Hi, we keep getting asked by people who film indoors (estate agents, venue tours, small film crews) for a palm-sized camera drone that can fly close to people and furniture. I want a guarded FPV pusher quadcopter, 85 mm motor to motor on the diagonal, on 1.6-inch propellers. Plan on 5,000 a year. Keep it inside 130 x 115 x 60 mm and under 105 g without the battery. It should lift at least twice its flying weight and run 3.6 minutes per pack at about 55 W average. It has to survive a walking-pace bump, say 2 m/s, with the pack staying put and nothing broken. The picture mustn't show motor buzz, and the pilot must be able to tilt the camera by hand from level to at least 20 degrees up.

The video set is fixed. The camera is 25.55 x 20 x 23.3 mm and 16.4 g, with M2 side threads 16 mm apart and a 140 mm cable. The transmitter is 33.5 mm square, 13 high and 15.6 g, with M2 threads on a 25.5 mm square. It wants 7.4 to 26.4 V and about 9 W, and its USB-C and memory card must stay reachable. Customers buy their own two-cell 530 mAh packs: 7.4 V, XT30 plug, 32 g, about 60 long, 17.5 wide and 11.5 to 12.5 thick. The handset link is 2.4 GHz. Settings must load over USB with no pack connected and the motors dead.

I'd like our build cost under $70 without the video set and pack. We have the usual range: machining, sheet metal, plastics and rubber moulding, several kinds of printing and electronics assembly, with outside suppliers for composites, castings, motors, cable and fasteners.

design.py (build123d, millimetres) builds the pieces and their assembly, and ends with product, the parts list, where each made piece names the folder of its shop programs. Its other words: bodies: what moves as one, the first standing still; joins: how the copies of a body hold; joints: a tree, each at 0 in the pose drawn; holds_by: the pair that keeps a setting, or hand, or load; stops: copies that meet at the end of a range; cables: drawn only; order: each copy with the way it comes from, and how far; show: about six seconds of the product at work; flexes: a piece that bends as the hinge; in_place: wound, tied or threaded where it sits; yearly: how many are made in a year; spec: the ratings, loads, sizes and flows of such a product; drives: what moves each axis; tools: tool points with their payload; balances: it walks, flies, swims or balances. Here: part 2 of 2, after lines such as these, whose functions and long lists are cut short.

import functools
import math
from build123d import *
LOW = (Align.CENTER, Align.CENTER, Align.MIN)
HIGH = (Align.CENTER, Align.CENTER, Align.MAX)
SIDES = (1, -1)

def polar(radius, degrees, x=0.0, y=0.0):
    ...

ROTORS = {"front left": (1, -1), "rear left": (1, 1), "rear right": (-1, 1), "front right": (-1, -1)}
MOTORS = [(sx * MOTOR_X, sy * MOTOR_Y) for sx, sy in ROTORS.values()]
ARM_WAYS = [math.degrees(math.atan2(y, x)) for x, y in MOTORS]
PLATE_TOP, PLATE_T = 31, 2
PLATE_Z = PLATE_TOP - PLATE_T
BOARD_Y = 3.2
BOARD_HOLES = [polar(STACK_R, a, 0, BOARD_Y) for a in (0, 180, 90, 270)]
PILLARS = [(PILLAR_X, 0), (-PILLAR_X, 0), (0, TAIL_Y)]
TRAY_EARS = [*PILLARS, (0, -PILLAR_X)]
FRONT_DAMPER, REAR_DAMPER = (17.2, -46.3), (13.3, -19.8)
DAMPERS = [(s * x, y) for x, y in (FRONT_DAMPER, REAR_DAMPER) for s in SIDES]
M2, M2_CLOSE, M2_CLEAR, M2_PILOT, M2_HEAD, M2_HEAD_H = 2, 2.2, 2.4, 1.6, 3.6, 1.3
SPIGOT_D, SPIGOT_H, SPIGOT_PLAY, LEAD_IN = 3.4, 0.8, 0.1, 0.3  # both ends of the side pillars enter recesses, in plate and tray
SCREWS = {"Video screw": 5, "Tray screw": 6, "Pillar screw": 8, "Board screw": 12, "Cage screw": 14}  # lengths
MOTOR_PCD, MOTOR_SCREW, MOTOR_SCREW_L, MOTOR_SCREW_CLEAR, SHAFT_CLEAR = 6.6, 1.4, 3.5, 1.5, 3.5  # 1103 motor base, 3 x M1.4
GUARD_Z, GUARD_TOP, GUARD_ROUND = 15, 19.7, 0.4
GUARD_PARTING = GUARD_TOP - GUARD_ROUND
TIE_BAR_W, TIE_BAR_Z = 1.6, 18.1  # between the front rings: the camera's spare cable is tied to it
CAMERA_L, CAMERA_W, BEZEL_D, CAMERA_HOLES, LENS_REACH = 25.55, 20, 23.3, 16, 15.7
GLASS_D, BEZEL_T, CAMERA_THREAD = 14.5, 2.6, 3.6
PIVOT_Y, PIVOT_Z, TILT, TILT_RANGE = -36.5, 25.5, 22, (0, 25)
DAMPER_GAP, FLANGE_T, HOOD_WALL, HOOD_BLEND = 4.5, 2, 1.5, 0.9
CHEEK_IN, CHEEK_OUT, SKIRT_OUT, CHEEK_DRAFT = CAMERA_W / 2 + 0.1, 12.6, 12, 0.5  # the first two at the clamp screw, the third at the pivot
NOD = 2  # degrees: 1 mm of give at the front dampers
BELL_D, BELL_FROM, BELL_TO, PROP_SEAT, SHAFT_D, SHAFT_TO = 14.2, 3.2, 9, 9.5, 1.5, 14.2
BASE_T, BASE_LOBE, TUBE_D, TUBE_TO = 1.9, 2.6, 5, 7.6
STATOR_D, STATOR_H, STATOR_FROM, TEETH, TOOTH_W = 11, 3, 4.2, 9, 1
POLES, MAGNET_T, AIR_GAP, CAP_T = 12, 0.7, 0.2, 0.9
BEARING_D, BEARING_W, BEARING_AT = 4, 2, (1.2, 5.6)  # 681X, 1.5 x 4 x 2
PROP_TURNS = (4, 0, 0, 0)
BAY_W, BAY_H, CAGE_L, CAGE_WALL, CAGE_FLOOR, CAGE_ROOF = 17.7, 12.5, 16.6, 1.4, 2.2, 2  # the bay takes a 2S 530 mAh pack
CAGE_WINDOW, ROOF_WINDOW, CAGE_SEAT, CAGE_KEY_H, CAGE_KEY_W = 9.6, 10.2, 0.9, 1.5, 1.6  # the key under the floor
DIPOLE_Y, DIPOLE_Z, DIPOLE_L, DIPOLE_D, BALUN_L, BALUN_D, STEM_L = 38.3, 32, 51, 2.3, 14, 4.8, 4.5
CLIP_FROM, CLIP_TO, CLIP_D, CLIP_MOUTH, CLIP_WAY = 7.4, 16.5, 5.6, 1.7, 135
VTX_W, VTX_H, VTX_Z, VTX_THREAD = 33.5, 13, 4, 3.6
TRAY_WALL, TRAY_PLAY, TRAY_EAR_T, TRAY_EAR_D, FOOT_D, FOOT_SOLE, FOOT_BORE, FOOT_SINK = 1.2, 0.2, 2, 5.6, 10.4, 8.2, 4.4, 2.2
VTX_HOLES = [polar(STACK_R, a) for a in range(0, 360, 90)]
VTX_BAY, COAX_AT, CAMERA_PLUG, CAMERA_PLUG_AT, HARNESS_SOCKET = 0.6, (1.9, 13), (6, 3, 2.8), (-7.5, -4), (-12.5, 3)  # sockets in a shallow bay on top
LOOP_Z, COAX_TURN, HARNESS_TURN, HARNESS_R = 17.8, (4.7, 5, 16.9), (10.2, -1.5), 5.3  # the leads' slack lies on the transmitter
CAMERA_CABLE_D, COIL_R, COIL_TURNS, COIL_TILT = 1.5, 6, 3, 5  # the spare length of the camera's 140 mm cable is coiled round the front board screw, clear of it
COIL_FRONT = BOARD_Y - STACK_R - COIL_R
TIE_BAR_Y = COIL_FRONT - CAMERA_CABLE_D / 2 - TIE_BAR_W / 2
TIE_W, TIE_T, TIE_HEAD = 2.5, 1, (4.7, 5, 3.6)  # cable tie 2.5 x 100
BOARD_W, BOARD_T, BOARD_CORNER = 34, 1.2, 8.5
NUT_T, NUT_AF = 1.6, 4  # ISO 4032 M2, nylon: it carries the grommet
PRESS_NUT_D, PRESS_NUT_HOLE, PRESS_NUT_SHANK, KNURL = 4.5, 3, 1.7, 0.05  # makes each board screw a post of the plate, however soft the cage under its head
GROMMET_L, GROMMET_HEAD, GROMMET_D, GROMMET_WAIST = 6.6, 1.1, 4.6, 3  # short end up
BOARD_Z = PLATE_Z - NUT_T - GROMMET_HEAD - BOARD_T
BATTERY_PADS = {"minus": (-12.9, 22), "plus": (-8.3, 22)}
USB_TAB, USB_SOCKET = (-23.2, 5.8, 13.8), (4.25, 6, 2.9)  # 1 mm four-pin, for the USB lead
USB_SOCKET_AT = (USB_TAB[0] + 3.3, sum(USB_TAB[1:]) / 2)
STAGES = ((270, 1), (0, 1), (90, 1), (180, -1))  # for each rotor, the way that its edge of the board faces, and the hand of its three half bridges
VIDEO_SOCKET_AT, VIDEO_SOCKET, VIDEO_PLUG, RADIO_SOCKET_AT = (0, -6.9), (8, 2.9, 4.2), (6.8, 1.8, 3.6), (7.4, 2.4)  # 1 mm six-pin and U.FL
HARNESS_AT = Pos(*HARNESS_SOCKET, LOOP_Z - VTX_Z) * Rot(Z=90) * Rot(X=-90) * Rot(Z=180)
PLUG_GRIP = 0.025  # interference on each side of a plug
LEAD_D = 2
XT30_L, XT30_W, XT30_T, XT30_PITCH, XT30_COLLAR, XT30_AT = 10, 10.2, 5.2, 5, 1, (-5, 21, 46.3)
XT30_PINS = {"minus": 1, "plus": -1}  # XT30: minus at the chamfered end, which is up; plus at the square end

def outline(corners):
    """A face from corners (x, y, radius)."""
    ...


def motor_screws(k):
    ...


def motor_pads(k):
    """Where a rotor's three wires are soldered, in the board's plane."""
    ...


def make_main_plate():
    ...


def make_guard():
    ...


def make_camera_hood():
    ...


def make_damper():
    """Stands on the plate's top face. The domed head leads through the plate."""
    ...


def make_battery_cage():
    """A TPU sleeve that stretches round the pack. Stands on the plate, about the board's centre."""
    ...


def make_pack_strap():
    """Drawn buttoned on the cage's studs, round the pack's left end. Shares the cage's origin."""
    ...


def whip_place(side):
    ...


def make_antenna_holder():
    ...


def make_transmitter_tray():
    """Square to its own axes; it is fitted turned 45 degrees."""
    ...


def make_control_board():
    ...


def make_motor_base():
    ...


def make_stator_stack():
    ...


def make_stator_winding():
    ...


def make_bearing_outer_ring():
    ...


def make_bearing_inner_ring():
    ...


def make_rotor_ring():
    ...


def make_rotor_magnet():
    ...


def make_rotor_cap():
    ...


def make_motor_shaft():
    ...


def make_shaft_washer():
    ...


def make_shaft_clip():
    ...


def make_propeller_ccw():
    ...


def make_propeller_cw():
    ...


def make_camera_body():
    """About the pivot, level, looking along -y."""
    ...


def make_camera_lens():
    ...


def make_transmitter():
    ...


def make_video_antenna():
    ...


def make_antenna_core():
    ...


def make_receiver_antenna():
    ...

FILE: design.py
def make_battery_plug():
    """XT30 male housing, its mouth towards +x."""
    def section(inset):
        w, t = XT30_W / 2 - inset, XT30_T / 2 - inset
        return outline([(-t, -w, 0.4), (t, -w, 0.4), (t, w - 1.2, 0.4), (t - 1.2, w, 0.4), (1.2 - t, w, 0.4), (-t, w - 1.2, 0.4)])
    with BuildPart() as plug:
        with BuildSketch(Plane.YZ):
            add(section(0))
        extrude(amount=XT30_L)
        with BuildSketch(Plane.YZ):
            add(section(0.4))
        extrude(amount=-1.2)
        with BuildSketch(Plane.YZ):  # collar of the rear cap
            add(section(-0.2))
        extrude(amount=XT30_COLLAR)
        with Locations((XT30_COLLAR + 2.2, 0, -XT30_W / 2)):  # finger grip
            with GridLocations(1, 0, 4, 1):
                Box(0.5, XT30_T, 0.5, mode=Mode.SUBTRACT)
        with BuildSketch(Plane.YZ.offset(XT30_L)):
            add(section(0.5))
        extrude(amount=-6, mode=Mode.SUBTRACT)
        with BuildSketch(Plane.YZ):
            with GridLocations(0, XT30_PITCH, 1, 2):
                Circle(1)
        extrude(amount=XT30_L, both=True, mode=Mode.SUBTRACT)
    return plug.part


def make_plug_pin():
    with BuildPart() as pin:
        Cylinder(1, XT30_L - 0.6, align=LOW)
        fillet(pin.edges().group_by(Axis.Z)[-1], 0.6)
    return pin.part


def button_screw(length):
    """M2 button head with a 1.3 hexagon socket."""
    with BuildPart() as screw:
        with BuildSketch(Plane.XZ):
            with BuildLine():
                Polyline((0.95, M2_HEAD_H), (0, M2_HEAD_H), (0, -length), (M2 / 2 - 0.2, -length), (M2 / 2, 0.2 - length), (M2 / 2, 0), (M2_HEAD / 2, 0), (M2_HEAD / 2, 0.3))
                RadiusArc((M2_HEAD / 2, 0.3), (0.95, M2_HEAD_H), -1.8)
            make_face()
        revolve(axis=Axis.Z)
        with BuildSketch(Plane.XY.offset(M2_HEAD_H)):
            RegularPolygon(0.65, 6, major_radius=False)
        extrude(amount=-0.9, mode=Mode.SUBTRACT)
    return screw.part


def make_motor_screw():
    with BuildPart() as screw:
        Cylinder(1.25, 0.7, align=LOW)
        fillet(screw.edges().group_by(Axis.Z)[-1], 0.35)
        Cylinder(MOTOR_SCREW / 2, MOTOR_SCREW_L, align=HIGH)
        with BuildSketch(Plane.XY.offset(0.7)):
            Rectangle(1.5, 0.35)
            Rectangle(0.35, 1.5)
        extrude(amount=-0.5, mode=Mode.SUBTRACT)
    return screw.part


def make_board_nut():
    with BuildPart() as nut:
        with BuildSketch():
            RegularPolygon(NUT_AF / 2, 6, major_radius=False)
        extrude(amount=NUT_T)
        Hole(M2 / 2)
    return nut.part


def make_board_grommet():
    """About the board's underside."""
    with BuildPart() as grommet:
        Cylinder(GROMMET_D / 2, GROMMET_L - GROMMET_HEAD - BOARD_T, align=HIGH)
        with Locations((0, 0, BOARD_T)):
            Cylinder(GROMMET_D / 2, GROMMET_HEAD, align=LOW)
        chamfer(grommet.edges().group_by(Axis.Z)[0] + grommet.edges().group_by(Axis.Z)[-1], 0.4)
        Cylinder(GROMMET_WAIST / 2, BOARD_T, align=LOW)
        Hole(M2 / 2 + 0.02)
    return grommet.part


def make_plate_nut():
    """About the plate's underside."""
    with BuildPart() as nut:
        Cylinder(PRESS_NUT_D / 2, NUT_T, align=HIGH)
        Cylinder((PRESS_NUT_HOLE + KNURL) / 2, PRESS_NUT_SHANK, align=LOW)
        chamfer(nut.edges().group_by(Axis.Z)[0] + nut.edges().group_by(Axis.Z)[-1], LEAD_IN)
        Hole(M2 / 2)
    return nut.part


def make_cable_tie():
    """Drawn shut round the guard's bar and the coil's turns."""
    front, back, top = TIE_BAR_Y - TIE_BAR_W / 2, COIL_FRONT + CAMERA_CABLE_D / 2, TIE_BAR_Z + COIL_TURNS * CAMERA_CABLE_D
    held = outline([(front, TIE_BAR_Z, 0), (back, TIE_BAR_Z, 0.7), (back, top, 0.7), (back - CAMERA_CABLE_D, top, 0.7), (front, GUARD_PARTING, 0)])
    with BuildPart() as tie:
        with BuildSketch(Plane.YZ):
            offset(held, TIE_T)
            add(held, mode=Mode.SUBTRACT)
        extrude(amount=TIE_W / 2, both=True)
        with BuildSketch(Plane.XY.offset(top)):
            with Locations((0, COIL_FRONT - 0.5)):
                RectangleRounded(*TIE_HEAD[:2], 1)
        extrude(amount=TIE_HEAD[2])
    return tie.part


def make_usb_socket():
    """Hangs under the board; the mouth faces -x."""
    depth, width, height = USB_SOCKET
    with BuildPart() as socket:
        with Locations((-0.45, 0, 0)):
            Box(depth, width, height, align=HIGH)
        with Locations((-0.45 - depth / 2, 0, -height / 2)):
            Box(6, width - 1.2, height - 1.1, mode=Mode.SUBTRACT)
    return socket.part


def make_video_socket():
    with BuildPart() as socket:
        Box(*VIDEO_SOCKET, align=HIGH)
        with Locations((0, 0, -1.2)):
            add(make_video_plug(PLUG_GRIP), mode=Mode.SUBTRACT)
    return socket.part


def make_video_plug(less=0):
    with BuildPart() as plug:
        Box(VIDEO_PLUG[0] - 2 * less, *VIDEO_PLUG[1:], align=HIGH)
        with Locations((0, VIDEO_PLUG[1] / 2, 0)):  # keys
            with GridLocations(VIDEO_PLUG[0] - 1.6, 0, 2, 1):
                Box(0.6, 0.6, VIDEO_PLUG[2], align=HIGH)
    return plug.part


def make_radio_socket():
    with BuildPart() as socket:
        Box(2.6, 2.6, 0.4, align=LOW)
        Cylinder(1, 1.2, align=LOW)
    return socket.part


def make_coax_plug():
    """U.FL, about its socket's foot; the lead leaves along +x."""
    with BuildPart() as plug:
        with Locations((0, 0, 0.4)):
            Cylinder(1.3, 1.7, align=LOW)
        with Locations((1.5, 0, 1.5)):
            Box(3, 1.3, 1.1)
        Cylinder(1 - PLUG_GRIP, 1.2, align=LOW, mode=Mode.SUBTRACT)
    return plug.part


def make_camera_plug(less=0):
    with BuildPart() as plug:
        Box(CAMERA_PLUG[0] - 2 * less, *CAMERA_PLUG[1:], align=LOW)
        chamfer(plug.edges().group_by(Axis.Z)[0], 0.2)
    return plug.part


# Places

def motor_place(k):
    return Pos(*MOTORS[k], PLATE_Z) * Rot(Z=ARM_WAYS[k]) * Rot(X=180)


def prop_place(k):
    return Pos(*MOTORS[k], PLATE_Z - PROP_SEAT) * Rot(Z=PROP_TURNS[k])


def point(place, x=0, y=0, z=0):
    return [round(v, 3) for v in (place * Pos(x, y, z)).position]


def way(place, x=0, y=0, z=0):
    return [round(b - a, 3) for a, b in zip(point(place), point(place, x, y, z))]


CAMERA = Pos(0, PIVOT_Y, PIVOT_Z) * Rot(X=-TILT)
BOARD = Pos(0, BOARD_Y, BOARD_Z) * Rot(Z=45)
VTX = Pos(0, 0, VTX_Z)
BAY = VTX * Pos(0, 0, VTX_H - VTX_BAY)
DIPOLE = Pos(0, DIPOLE_Y, DIPOLE_Z) * Rot(X=CLIP_WAY - 180)
RADIO = BOARD * Pos(*RADIO_SOCKET_AT) * Rot(X=180) * Rot(Z=-30)
VIDEO = BOARD * Pos(*VIDEO_SOCKET_AT)
HARNESS = VTX * HARNESS_AT
COAX = [BAY * Pos(side * COAX_AT[0], COAX_AT[1]) * Rot(Z=-90) for side in SIDES]
UP, DOWN = [0, 0, 1], [0, 0, -1]
ALL = range(4)

if __name__ == "__main__":
    base, stack, winding, outer, inner = make_motor_base(), make_stator_stack(), make_stator_winding(), make_bearing_outer_ring(), make_bearing_inner_ring()
    rotor_ring, magnet, cap, shaft, washer, clip = make_rotor_ring(), make_rotor_magnet(), make_rotor_cap(), make_motor_shaft(), make_shaft_washer(), make_shaft_clip()
    cw, ccw, damper, whip, grommet, nut = make_propeller_cw(), make_propeller_ccw(), make_damper(), make_video_antenna(), make_board_grommet(), make_board_nut()
    plate_nut, video_plug, coax_plug, pin, strap = make_plate_nut(), make_video_plug(), make_coax_plug(), make_plug_pin(), make_pack_strap()
    core, motor_screw, screw = make_antenna_core(), make_motor_screw(), {name: button_screw(length) for name, length in SCREWS.items()}
    assembly = Compound(children=[
        Pos(0, 0, PLATE_Z) * make_main_plate(),  # Main plate-1
        Pos(0, 0, 0) * make_guard(),  # Guard-1
        Pos(0, 0, 0) * make_camera_hood(),  # Camera hood-1
        *[Pos(*p, PLATE_TOP) * damper for p in DAMPERS],  # Damper
        Pos(0, BOARD_Y, PLATE_TOP) * make_battery_cage(),  # Battery cage-1
        *[Pos(0, BOARD_Y, PLATE_TOP) * Rot(Z=a) * strap for a in (0, 180)],  # Pack strap
        Pos(0, 0, 0) * make_antenna_holder(),  # Antenna holder-1
        Rot(Z=45) * make_transmitter_tray(),  # Transmitter tray-1
        BOARD * make_control_board(),  # Control board-1
        *[prop_place(k) * cw for k in (0, 2)],  # Propeller CW
        *[prop_place(k) * ccw for k in (1, 3)],  # Propeller CCW
        *[motor_place(k) * base for k in ALL],  # Motor base
        *[motor_place(k) * stack for k in ALL],  # Stator stack
        *[motor_place(k) * winding for k in ALL],  # Stator winding
        *[motor_place(k) * Pos(Z=z) * outer for k in ALL for z in BEARING_AT],  # Bearing outer ring
        *[motor_place(k) * Pos(Z=z) * inner for k in ALL for z in BEARING_AT],  # Bearing inner ring
        *[motor_place(k) * rotor_ring for k in ALL],  # Rotor ring
        *[motor_place(k) * Rot(Z=n * 360 / POLES) * magnet for k in ALL for n in range(POLES)],  # Rotor magnet
        *[motor_place(k) * cap for k in ALL],  # Rotor cap
        *[motor_place(k) * shaft for k in ALL],  # Motor shaft
        *[motor_place(k) * washer for k in ALL],  # Shaft washer
        *[motor_place(k) * clip for k in ALL],  # Shaft clip
        CAMERA * make_camera_body(),  # Camera body-1
        CAMERA * make_camera_lens(),  # Camera lens-1
        VTX * make_transmitter(),  # Transmitter-1
        *[whip_place(side) * whip for side in SIDES],  # Video antenna
        *[whip_place(side) * core for side in SIDES],  # Antenna core
        DIPOLE * make_receiver_antenna(),  # Receiver antenna-1
        Pos(XT30_AT) * make_battery_plug(),  # Battery plug-1
        *[Pos(XT30_AT) * Pos(-1, 0, side * XT30_PITCH / 2) * Rot(Y=90) * pin for side in XT30_PINS.values()],  # Plug pin
        BOARD * Pos(*USB_SOCKET_AT) * make_usb_socket(),  # USB socket-1
        VIDEO * make_video_socket(),  # Video socket-1
        *[place * video_plug for place in (VIDEO * Pos(Z=-1.2), HARNESS)],  # Video plug
        RADIO * make_radio_socket(),  # Radio socket-1
        *[place * coax_plug for place in (*COAX, RADIO)],  # Coax plug
        BAY * Pos(*CAMERA_PLUG_AT, -0.8) * make_camera_plug(),  # Camera plug-1
        Pos(0, 0, 0) * make_cable_tie(),  # Cable tie-1
        *[Pos(*p, BOARD_Z) * grommet for p in BOARD_HOLES],  # Board grommet
        *[Pos(*p, PLATE_Z) * plate_nut for p in BOARD_HOLES],  # Plate nut
        *[Pos(*p, PLATE_Z - GROMMET_L - 2 * NUT_T) * nut for p in BOARD_HOLES],  # Board nut
        *[Pos(*p, PLATE_TOP + CAGE_SEAT) * screw["Cage screw"] for p in BOARD_HOLES[:2]],  # Cage screw
        *[Pos(*p, PLATE_TOP) * screw["Board screw"] for p in BOARD_HOLES[2:]],  # Board screw
        *[Pos(*p, PLATE_TOP) * motor_screw for k in ALL for p in motor_screws(k)],  # Motor screw
        *[Pos(*p, PLATE_TOP) * screw["Pillar screw"] for p in PILLARS],  # Pillar screw
        *[Pos(*p, GUARD_Z - TRAY_EAR_T) * Rot(X=180) * screw["Tray screw"] for p in TRAY_EARS],  # Tray screw
        *[Pos(*p, FOOT_SINK) * Rot(X=180) * screw["Video screw"] for p in VTX_HOLES],  # Video screw
        *[CAMERA * Pos(side * x, 0, z) * Rot(Y=90 * side) * screw["Video screw"] for x, z in ((SKIRT_OUT + 0.02, 0), (CHEEK_OUT + 0.03, CAMERA_HOLES)) for side in SIDES],  # Video screw
    ])


def copies(name, count, first=1):
    return [f"{name}-{n}" for n in range(first, first + count)]


def of_motor(k, counts):
    return [copy for name, count in counts.items() for copy in copies(name, count, k * count + 1)]


def thread(d, pitch, start, end, male=False):
    return {"male": male, "d": d, "pitch": pitch, "from": list(start), "to": list(end)}


def bought(name, material, finish, grams, *threads):
    return {"bought": name, "material": material, "finish": finish, "grams": grams, **({"threads": list(threads)} if threads else {})}


def m2_screw(name, pitch):
    length = SCREWS[name]
    return bought(f"button head socket screw M2 x {length}" + (", thread-forming" if pitch < 0 else ", with nylon thread-lock patch"), "stainless steel 304", "stainless steel",
                  round(0.06 + 0.02 * length, 2), thread(M2, pitch, (0, 0, 0), (0, 0, -length), True))


def cable(d, finish, *stops):
    return {"d": d, "finish": finish, "through": [[body, list(at), list(heading)] for body, at, heading in stops]}


def motor_wire(k, lane):
    motor, pad = motor_place(k), BOARD * Pos(*motor_pads(k)[1 + lane], -0.4) * Rot(Z=STAGES[k][0])
    return cable(0.8, "black silicone", ("airframe", point(motor, -TUBE_D / 2 - 0.9, lane * 0.9, STATOR_FROM - 0.6), way(motor, -0.6, 0, -0.8)),
                 ("airframe", point(motor, -BELL_D / 2, lane * 0.9, 1.7), way(motor, -1, 0, -0.25)),
                 ("airframe", point(motor, -11, lane * 0.9, 1.4), way(motor, -1, 0, 0.1)),
                 ("airframe", point(pad, 2.5, lane), way(pad, -2.5, -lane)), ("airframe", point(pad), way(pad, -2.5, -lane)))


def battery_wire(pole):
    """Leans back as it leaves the plate's window, so that the pack slides past. Plus is red inside its black sleeve."""
    side = XT30_PINS[pole]
    x, y, z = XT30_AT
    pad, apart = point(BOARD, *BATTERY_PADS[pole], BOARD_T), side * LEAD_D / 2
    return cable(LEAD_D, "black silicone", ("airframe", pad, (0, 0.25 + 0.15 * side, 1)), ("airframe", (-23.6 - 1.1 * apart, 14.5 - 0.3 * apart, 34), (0.05, 0.45, 1)),
                 ("airframe", (-16.8 - 0.5 * apart, 18.8 - 0.2 * apart, 42.4 + 0.9 * apart), (1, 0.4, 0.6)), ("airframe", (x - 1, y, z + side * XT30_PITCH / 2), (1, 0.1, 0.25 + 0.25 * side)))


def turn(place, radius, degrees, sense=-1):
    """A stop on a cable's bend round that place; sense -1 runs clockwise."""
    return "airframe", point(place, *polar(radius, degrees)), way(place, *polar(sense, degrees + 90))


def harness_wire(lane, colour):
    """40 long at least: with the deck held 25 above its place it spans 32."""
    centre, radius = Pos(*HARNESS_TURN, LOOP_Z + 0.7), HARNESS_R - 0.65 * (lane + 1)
    return cable(0.6, f"{colour} silicone", ("airframe", point(VIDEO, lane, 0, -1.2 - VIDEO_PLUG[2]), DOWN), *(turn(centre, radius, a, 1) for a in range(-135, 91, 45)),
                 ("airframe", point(centre, -HARNESS_TURN[0], radius), (-1, 0, 0)), ("airframe", point(HARNESS, lane, 0, -VIDEO_PLUG[2]), way(HARNESS, z=1)))


def antenna_lead(k):
    side, whip = SIDES[k], whip_place(SIDES[k])
    centre, radius = Pos(side * COAX_TURN[0], *COAX_TURN[1:]), COAX_TURN[0] - COAX_AT[0]
    return cable(0.8, "black plastic", ("airframe", point(whip), way(whip, z=-1)), ("airframe", point(whip, z=-2), way(whip, z=-1)),
                 ("airframe", (side * 6, 23.6, 20.7), (0, -1, -0.3)), ("airframe", (side * (COAX_TURN[0] + radius), 14, LOOP_Z), (0, -1, -0.2)),
                 *(turn(centre, radius, -90 + side * a, -side) for a in range(90, -91, -45)), ("airframe", point(COAX[k], 3, 0, 1.5), way(COAX[k], -1)))


def receiver_lead():
    """Lies over the holder's left arm, under the plate."""
    return cable(0.8, "black plastic", ("airframe", point(DIPOLE, z=-STEM_L), way(DIPOLE, z=-1)), ("airframe", (0.6, 34.2, 26.4), (0.5, 0, -1)), ("airframe", (3.3, 34.8, 24.8), (1, 0.2, 0)),
                 ("airframe", (5.9, 34.4, 26.6), (0.3, -0.6, 1)), ("airframe", (6.1, 31.6, 28.1), (0, -1, 0)), ("airframe", (6.1, 26.6, 28.1), (0, -1, 0)), ("airframe", (6.1, 23.8, 25.7), (0, -0.3, -1)),
                 ("airframe", (6, 20.8, 23.4), (-0.1, -1, 0)), ("airframe", point(RADIO, 3, 0, 1.5), way(RADIO, -1)))


def camera_cable():
    """The first turn is the camera's slack. The tie holds all three 8 from the blades' tips."""
    coil, (x, y) = Pos(0, COIL_FRONT, TIE_BAR_Z + CAMERA_CABLE_D / 2) * Rot(X=-COIL_TILT) * Pos(0, COIL_R), CAMERA_PLUG_AT
    return cable(CAMERA_CABLE_D, "black plastic", ("camera", point(CAMERA, -4, CAMERA_L - LENS_REACH - 0.5, CAMERA_HOLES / 2 - 3), way(CAMERA, -0.1, 1, 0)),
                 *(turn(Pos(Z=CAMERA_CABLE_D * (COIL_TURNS - (a + 90) / 360)) * coil, COIL_R, 180 - a) for a in range(0, 360 * COIL_TURNS + 1, 45)),
                 ("airframe", point(BAY, x, y - CAMERA_PLUG[1] / 2, 1.3), (0, 1, 0)))


MOTOR = "brushless outrunner motor 1103, 14000 KV, 2S, 12 A, shaft 1.5"
O4_CAMERA = "digital FPV camera, 1/1.3 inch, 4K, 25.55 x 20 x 23.3"
WHIP = "5.8 GHz copper antenna in a silicone sleeve, with 40 mm coaxial lead"
XT30 = "XT30 male plug, 30 A, with 18 AWG leads"
STATOR = {"Motor base": 1, "Stator stack": 1, "Stator winding": 1, "Bearing outer ring": 2}
ROTOR = {"Rotor ring": 1, "Rotor cap": 1, "Motor shaft": 1, "Rotor magnet": POLES, "Bearing inner ring": 2, "Shaft washer": 1, "Shaft clip": 1}
PROPS = ["Propeller CW-1", "Propeller CCW-1", "Propeller CW-2", "Propeller CCW-2"]
PROP = "whoop propeller 1.6 x 1.6 inch, 4 blades, bore for a 1.5 shaft"
SOCKETS = ["USB socket-1", "Video socket-1", "Radio socket-1"]
TEAL = "#2cc4ae plastic"
KV, VOLTS, RATED_A, PEAK_A = 14000, 7.4, 6, 12  # phase currents: a front motor hovers on 4 A; its winding bears 6 A for good in the propeller's wash, and 12 A in bursts
BRIDGE_OHMS = 0.013  # a conducting pair of transistors
TORQUE_PER_A = 60 / (2 * math.pi * KV)

product = {
    "name": "FPV whoop quadcopter, 85 mm pusher",
    "yearly": 5000,
    "pieces": {
        "Main plate": {"folder": "main_plate", "material": "aluminium 7075-T6", "finish": "#2b2b2d anodised"},
        "Guard": {"folder": "guard", "material": "PA6", "finish": TEAL},
        "Camera hood": {"folder": "camera_hood", "material": "PC", "finish": TEAL},
        "Damper": {"folder": "damper", "material": "silicone", "finish": "black rubber"},
        "Battery cage": {"folder": "battery_cage", "material": "TPU", "finish": "black plastic"},  # TPU 95A, moulded where the maker prints it
        "Pack strap": {"folder": "pack_strap", "material": "TPU", "finish": "black plastic"},
        "Antenna holder": {"folder": "antenna_holder", "material": "PA12", "finish": "black plastic"},
        "Transmitter tray": {"folder": "transmitter_tray", "material": "PA6", "finish": "black plastic"},
        "Control board": {"folder": "control_board", "material": "FR4", "finish": "black plastic"},
        "Propeller CW": bought(f"{PROP}, clockwise", "PC", "#55555a plastic", 0.38),
        "Propeller CCW": bought(f"{PROP}, anticlockwise", "PC", "#55555a plastic", 0.38),
        "Motor base": bought(MOTOR, "aluminium 7075", "black anodised", 0.32,
                             *(thread(MOTOR_SCREW, 0.3, (*polar(MOTOR_PCD / 2, a), 0), (*polar(MOTOR_PCD / 2, a), BASE_T)) for a in (0, 120, 240))),
        "Stator stack": bought(MOTOR, "silicon steel", "#24402c paint", 0.85),
        "Stator winding": bought(MOTOR, "copper", "copper", 0.45),
        "Bearing outer ring": bought(MOTOR, "bearing steel", "steel", 0.08),
        "Bearing inner ring": bought(MOTOR, "bearing steel", "steel", 0.03),
        "Rotor ring": bought(MOTOR, "steel", "black paint", 0.7),
        "Rotor magnet": bought(MOTOR, "neodymium N52H", "nickel", 0.06),
        "Rotor cap": bought(MOTOR, "aluminium 7075", "black anodised", 0.23),
        "Motor shaft": bought(MOTOR, "stainless steel 420", "stainless steel", 0.19),
        "Shaft washer": bought(MOTOR, "brass", "brass", 0.005),
        "Shaft clip": bought(MOTOR, "spring steel", "steel", 0.01),
        "Camera body": bought(O4_CAMERA, "aluminium", "#29292c paint", 15.4,
                              *(thread(M2, 0.4, (side * CAMERA_W / 2, 0, z), (side * (CAMERA_W / 2 - CAMERA_THREAD), 0, z)) for side in SIDES for z in (0, CAMERA_HOLES))),
        "Camera lens": bought(O4_CAMERA, "glass", "#0c0c10 plastic", 1),
        "Transmitter": bought("digital video transmitter 5.8 GHz, 7.4 to 26.4 V, 9 W, 33.5 x 33.5 x 13", "aluminium", "dark grey paint", 15.6,
                              *(thread(M2, 0.4, (*p, 0), (*p, VTX_THREAD)) for p in VTX_HOLES)),
        "Video antenna": bought(WHIP, "silicone", "black rubber", 0.15),
        "Antenna core": bought(WHIP, "copper", "black plastic", 0.2),
        "Receiver antenna": bought("2.4 GHz T antenna with coaxial lead", "TPE", "black plastic", 0.9),  # a copper dipole in a soft jacket
        "Battery plug": bought(XT30, "nylon", "black plastic", 0.6),  # hangs on its two leads
        "Plug pin": bought(XT30, "brass", "gold", 0.3),
        "USB socket": bought("board socket 1 mm, 4 pins, right angle", "nylon", "black plastic", 0.1),
        "Video socket": bought("board socket 1 mm, 6 pins, upright", "nylon", "white plastic", 0.15),
        "Video plug": bought("keyed plug 1 mm, 6 pins", "nylon", "white plastic", 0.06),
        "Radio socket": bought("U.FL coaxial board socket", "brass", "gold", 0.02),
        "Coax plug": bought("U.FL coaxial plug", "brass", "gold", 0.05),
        "Camera plug": bought("micro-coaxial camera plug", "stainless steel", "steel", 0.1),
        "Cable tie": bought("nylon cable tie 2.5 wide, 100 long, closed round a flat bundle", "pa66", "black plastic", 0.1),  # its tail is cut off
        "Board grommet": bought("silicone damping grommet M2 x 6.6", "silicone", "black rubber", 0.09),
        "Board nut": bought("hexagon nut M2, nylon", "nylon", "black plastic", 0.02, thread(M2, 0.4, (0, 0, 0), (0, 0, NUT_T))),
        "Plate nut": bought("knurled press nut M2, for a 3 mm hole", "steel", "zinc steel", 0.2, thread(M2, 0.4, (0, 0, -NUT_T), (0, 0, PRESS_NUT_SHANK))),
        "Board screw": m2_screw("Board screw", 0.4),
        "Cage screw": m2_screw("Cage screw", 0.4),
        "Pillar screw": m2_screw("Pillar screw", -0.4),
        "Tray screw": m2_screw("Tray screw", -0.4),
        "Video screw": m2_screw("Video screw", 0.4),
        "Motor screw": bought("cross head screw M1.4 x 3.5, with thread-lock patch", "steel", "blackened steel", 0.06, thread(MOTOR_SCREW, 0.3, (0, 0, 0), (0, 0, -MOTOR_SCREW_L), True)),
    },
    "bodies": {
        "airframe": ["Main plate-1"],
        **{f"{name} rotor": [*of_motor(k, ROTOR), PROPS[k]] for k, name in enumerate(ROTORS)},
        "hood": ["Camera hood-1"],
        "camera": ["Camera body-1", "Camera lens-1", *copies("Video screw", 4, 5)],
    },
    "joins": [
        *([PROPS[k], f"Motor shaft-{k + 1}", "press"] for k in ALL),  # thrust seats the hub on the cap
        *([nut, "Main plate-1", "press"] for nut in copies("Plate nut", 4)),
        *([damper, other, "snap"] for damper in copies("Damper", 4) for other in ("Main plate-1", "Camera hood-1")),  # rubber heads pulled through holes
        *([grommet, "Control board-1", "snap"] for grommet in copies("Board grommet", 4)),
        *([socket, "Control board-1", "solder"] for socket in SOCKETS),
        ["Video plug-1", "Video socket-1", "press"], ["Coax plug-3", "Radio socket-1", "press"],  # these and the plugs below hold by their own friction locks
        *([plug, "Transmitter-1", "press"] for plug in ("Video plug-2", "Camera plug-1", "Coax plug-1", "Coax plug-2")),
        *([whip, "Antenna holder-1", "press"] for whip in copies("Video antenna", 2)),
        ["Receiver antenna-1", "Antenna holder-1", "snap"],
        ["Cable tie-1", "Guard-1", "tie"],
        *([strap, "Battery cage-1", "snap"] for strap in copies("Pack strap", 2)),  # buttoned over the studs' lips
    ],
    "joints": [
        *({"name": name, "type": "hinge", "on": "airframe", "moves": f"{name} rotor", "at": [*MOTORS[k], PLATE_Z], "axis": UP} for k, name in enumerate(ROTORS)),
        {"name": "hood suspension", "type": "hinge", "on": "airframe", "moves": "hood", "at": [0, REAR_DAMPER[1], PLATE_TOP + DAMPER_GAP / 2], "axis": [-1, 0, 0],
         "range": [-NOD, NOD], "flexes": "Damper-3"},  # all four dampers give, about 1 mm in every direction
        {"name": "camera tilt", "type": "hinge", "on": "hood", "moves": "camera", "at": [0, PIVOT_Y, PIVOT_Z], "axis": [-1, 0, 0],
         "range": [limit - TILT for limit in TILT_RANGE], "holds_by": ["Video screw-7", "Camera hood-1"]},  # the slots' length; the screws of both cheeks clamp
    ],
    "stops": [{"joint": "camera tilt", "at": limit - TILT, "between": ["Video screw-7", "Camera hood-1"]} for limit in TILT_RANGE],
    "drives": [{"joint": name, "by": [f"Stator winding-{k + 1}", f"Rotor ring-{k + 1}"], "rated": round(RATED_A * TORQUE_PER_A, 4),
                "peak": round(PEAK_A * TORQUE_PER_A, 4), "speed": 6 * KV * VOLTS, "brake": False} for k, name in enumerate(ROTORS)],  # idle speed; the propeller takes the peak torque at 60,000 rpm, on 6.2 of the 7.4 V
    "tools": [{"on": "Battery cage-1", "at": [0, BOARD_Y, PLATE_TOP + CAGE_FLOOR + BAY_H / 2], "payload_kg": 0.032}],  # the pack, which is sold apart
    "balances": True,
    # Pack rail: 2S pack (sold apart), 7.4 V, 8.7 V full, 6 to 9 A mean, by the XT30 plug (plus at its square end) and two 18 AWG wires to the board's tab; 180 uF of polymer capacitor lie across it.
    # 3.3 V, 1 A: step-down on the board, fed through diodes from the pack or from USB, for the flight processor, the gyro and the receiver. On USB alone, motors and transmitter stay dead.
    # 3.3 V, 0.3 A: linear regulator on the pack rail, for the four motor processors. A divider lets the flight processor warn of a flat pack.
    # 9 V, 1 A: step-up on the pack rail, by the video harness to the transmitter, which feeds the camera through its coaxial bundle.
    # Each motor: three half bridges, their high sides driven hard both ways (13 milliohms through a pair: 0.5 W at 6 A, 1.9 W at 12 A) and three wires under its arm. They are soldered, as no plug so small bears 12 A.
    # Gyro and receiver sit on the board; the T antenna reaches it by a coaxial lead. The two video antennas plug into the transmitter.
    # Stop: the handset's disarm switch, or loss of its link, shuts all bridges; the plug is the only isolator, and there is no fuse.
    "cables": [
        *(battery_wire(pole) for pole in XT30_PINS),
        *(motor_wire(k, lane) for k in ALL for lane in (-1, 0, 1)),
        *(harness_wire(lane - 2.5, colour) for lane, colour in enumerate(("red", "black", "white", "grey"))),
        *(antenna_lead(k) for k in (0, 1)),
        receiver_lead(),
        camera_cable(),
    ],
    # Two halves are built in the open and then closed: the deck (plate, motors, board), and the guard with the whole video set. For service the deck comes off again.
    "order": [
        {"group": "board", "steps": [
            {"put": ["Control board-1"]},
            {"put": SOCKETS, "from": DOWN, "travel": 8},
            {"put": copies("Board grommet", 4), "from": UP, "travel": 8}]},
        {"group": "deck", "steps": [
            {"put": ["Main plate-1"]},
            {"put": copies("Plate nut", 4), "from": DOWN, "travel": 10},
            *({"put": of_motor(k, STATOR | ROTOR), "from": DOWN, "travel": 20} for k in ALL),
            {"put": copies("Motor screw", 12), "from": UP, "travel": 10},
            {"put": ["Battery cage-1"], "from": UP, "travel": 10},
            {"put": [*copies("Cage screw", 2), *copies("Board screw", 2)], "from": UP, "travel": 20},
            {"put": ["@board"], "from": DOWN, "travel": 20},
            {"put": copies("Board nut", 4), "from": DOWN, "travel": 10},  # then the motor wires are soldered, from below
            {"put": ["Battery plug-1", *copies("Plug pin", 2)], "from": UP, "travel": 15},  # comes up through the plate's window on the board's leads
            {"put": ["Video plug-1", "Coax plug-3"], "from": DOWN, "travel": 10},
            {"put": copies("Damper", 4), "from": UP, "travel": 12}]},  # with the damper tool: a pin in the bore stretches the neck
        {"group": "tail", "steps": [
            {"put": ["Antenna holder-1"]},
            *({"put": [f"Video antenna-{k + 1}", f"Antenna core-{k + 1}"], "from": way(whip_place(side), z=-1), "travel": 26} for k, side in enumerate(SIDES))]},
        {"put": ["Transmitter tray-1"]},
        {"put": ["Transmitter-1"], "from": UP, "travel": 15},
        {"put": copies("Video screw", 4), "from": DOWN, "travel": 10},
        {"put": ["Guard-1"], "from": UP, "travel": 15},
        {"put": copies("Tray screw", 4), "from": DOWN, "travel": 15},
        {"put": ["@tail"], "from": UP, "travel": 15},
        {"put": ["Camera plug-1", "Coax plug-1", "Coax plug-2"], "from": UP, "travel": 8},  # straight down, through the guard's open middle
        {"put": ["Camera body-1", "Camera lens-1"], "from": UP, "travel": 15},  # on its cable; a nest holds it until the hood is on
        {"put": ["Cable tie-1"], "in_place": "tied"},
        {"put": ["Video plug-2"], "path": [way(HARNESS, z=-3.5), [0, 0, 8]]},  # with the deck held 25 above its place
        {"put": ["@deck"], "from": UP, "travel": 40},
        {"put": copies("Pillar screw", 3), "from": UP, "travel": 15},
        {"put": ["Receiver antenna-1"], "from": way(DIPOLE, z=1), "travel": 8},
        {"put": ["Camera hood-1"], "from": UP, "travel": 35},  # the damper tool draws each head up through its ear
        {"put": ["Video screw-5", "Video screw-7"], "from": [1, 0, 0], "travel": 12},
        {"put": ["Video screw-6", "Video screw-8"], "from": [-1, 0, 0], "travel": 12},
        {"put": ["Pack strap-1"], "from": [1, 0, 0], "travel": 12},
        {"put": ["Pack strap-2"], "from": [-1, 0, 0], "travel": 12},
        {"put": PROPS, "from": DOWN, "travel": 20},
    ],
    "show": [
        {"move": {"camera tilt": TILT_RANGE[0] - TILT}, "seconds": 0.8},
        {"move": {"camera tilt": TILT_RANGE[1] - TILT}, "seconds": 0.8},
        {"move": {"camera tilt": 0, **{name: 720 * sx * sy for name, (sx, sy) in ROTORS.items()}}, "seconds": 1.2},
        *({"move": {"hood suspension": nod, **{name: 720 * lap * sx * sy for name, (sx, sy) in ROTORS.items()}}, "seconds": 1.1, "steady": True}
          for lap, nod in enumerate((-NOD / 2, NOD / 2, 0), 2)),
    ],
    "spec": {"grams": 95, "size": [114.6, 103, 52.2], "volts": VOLTS, "watts": 55, "run_hours": 0.06},
}
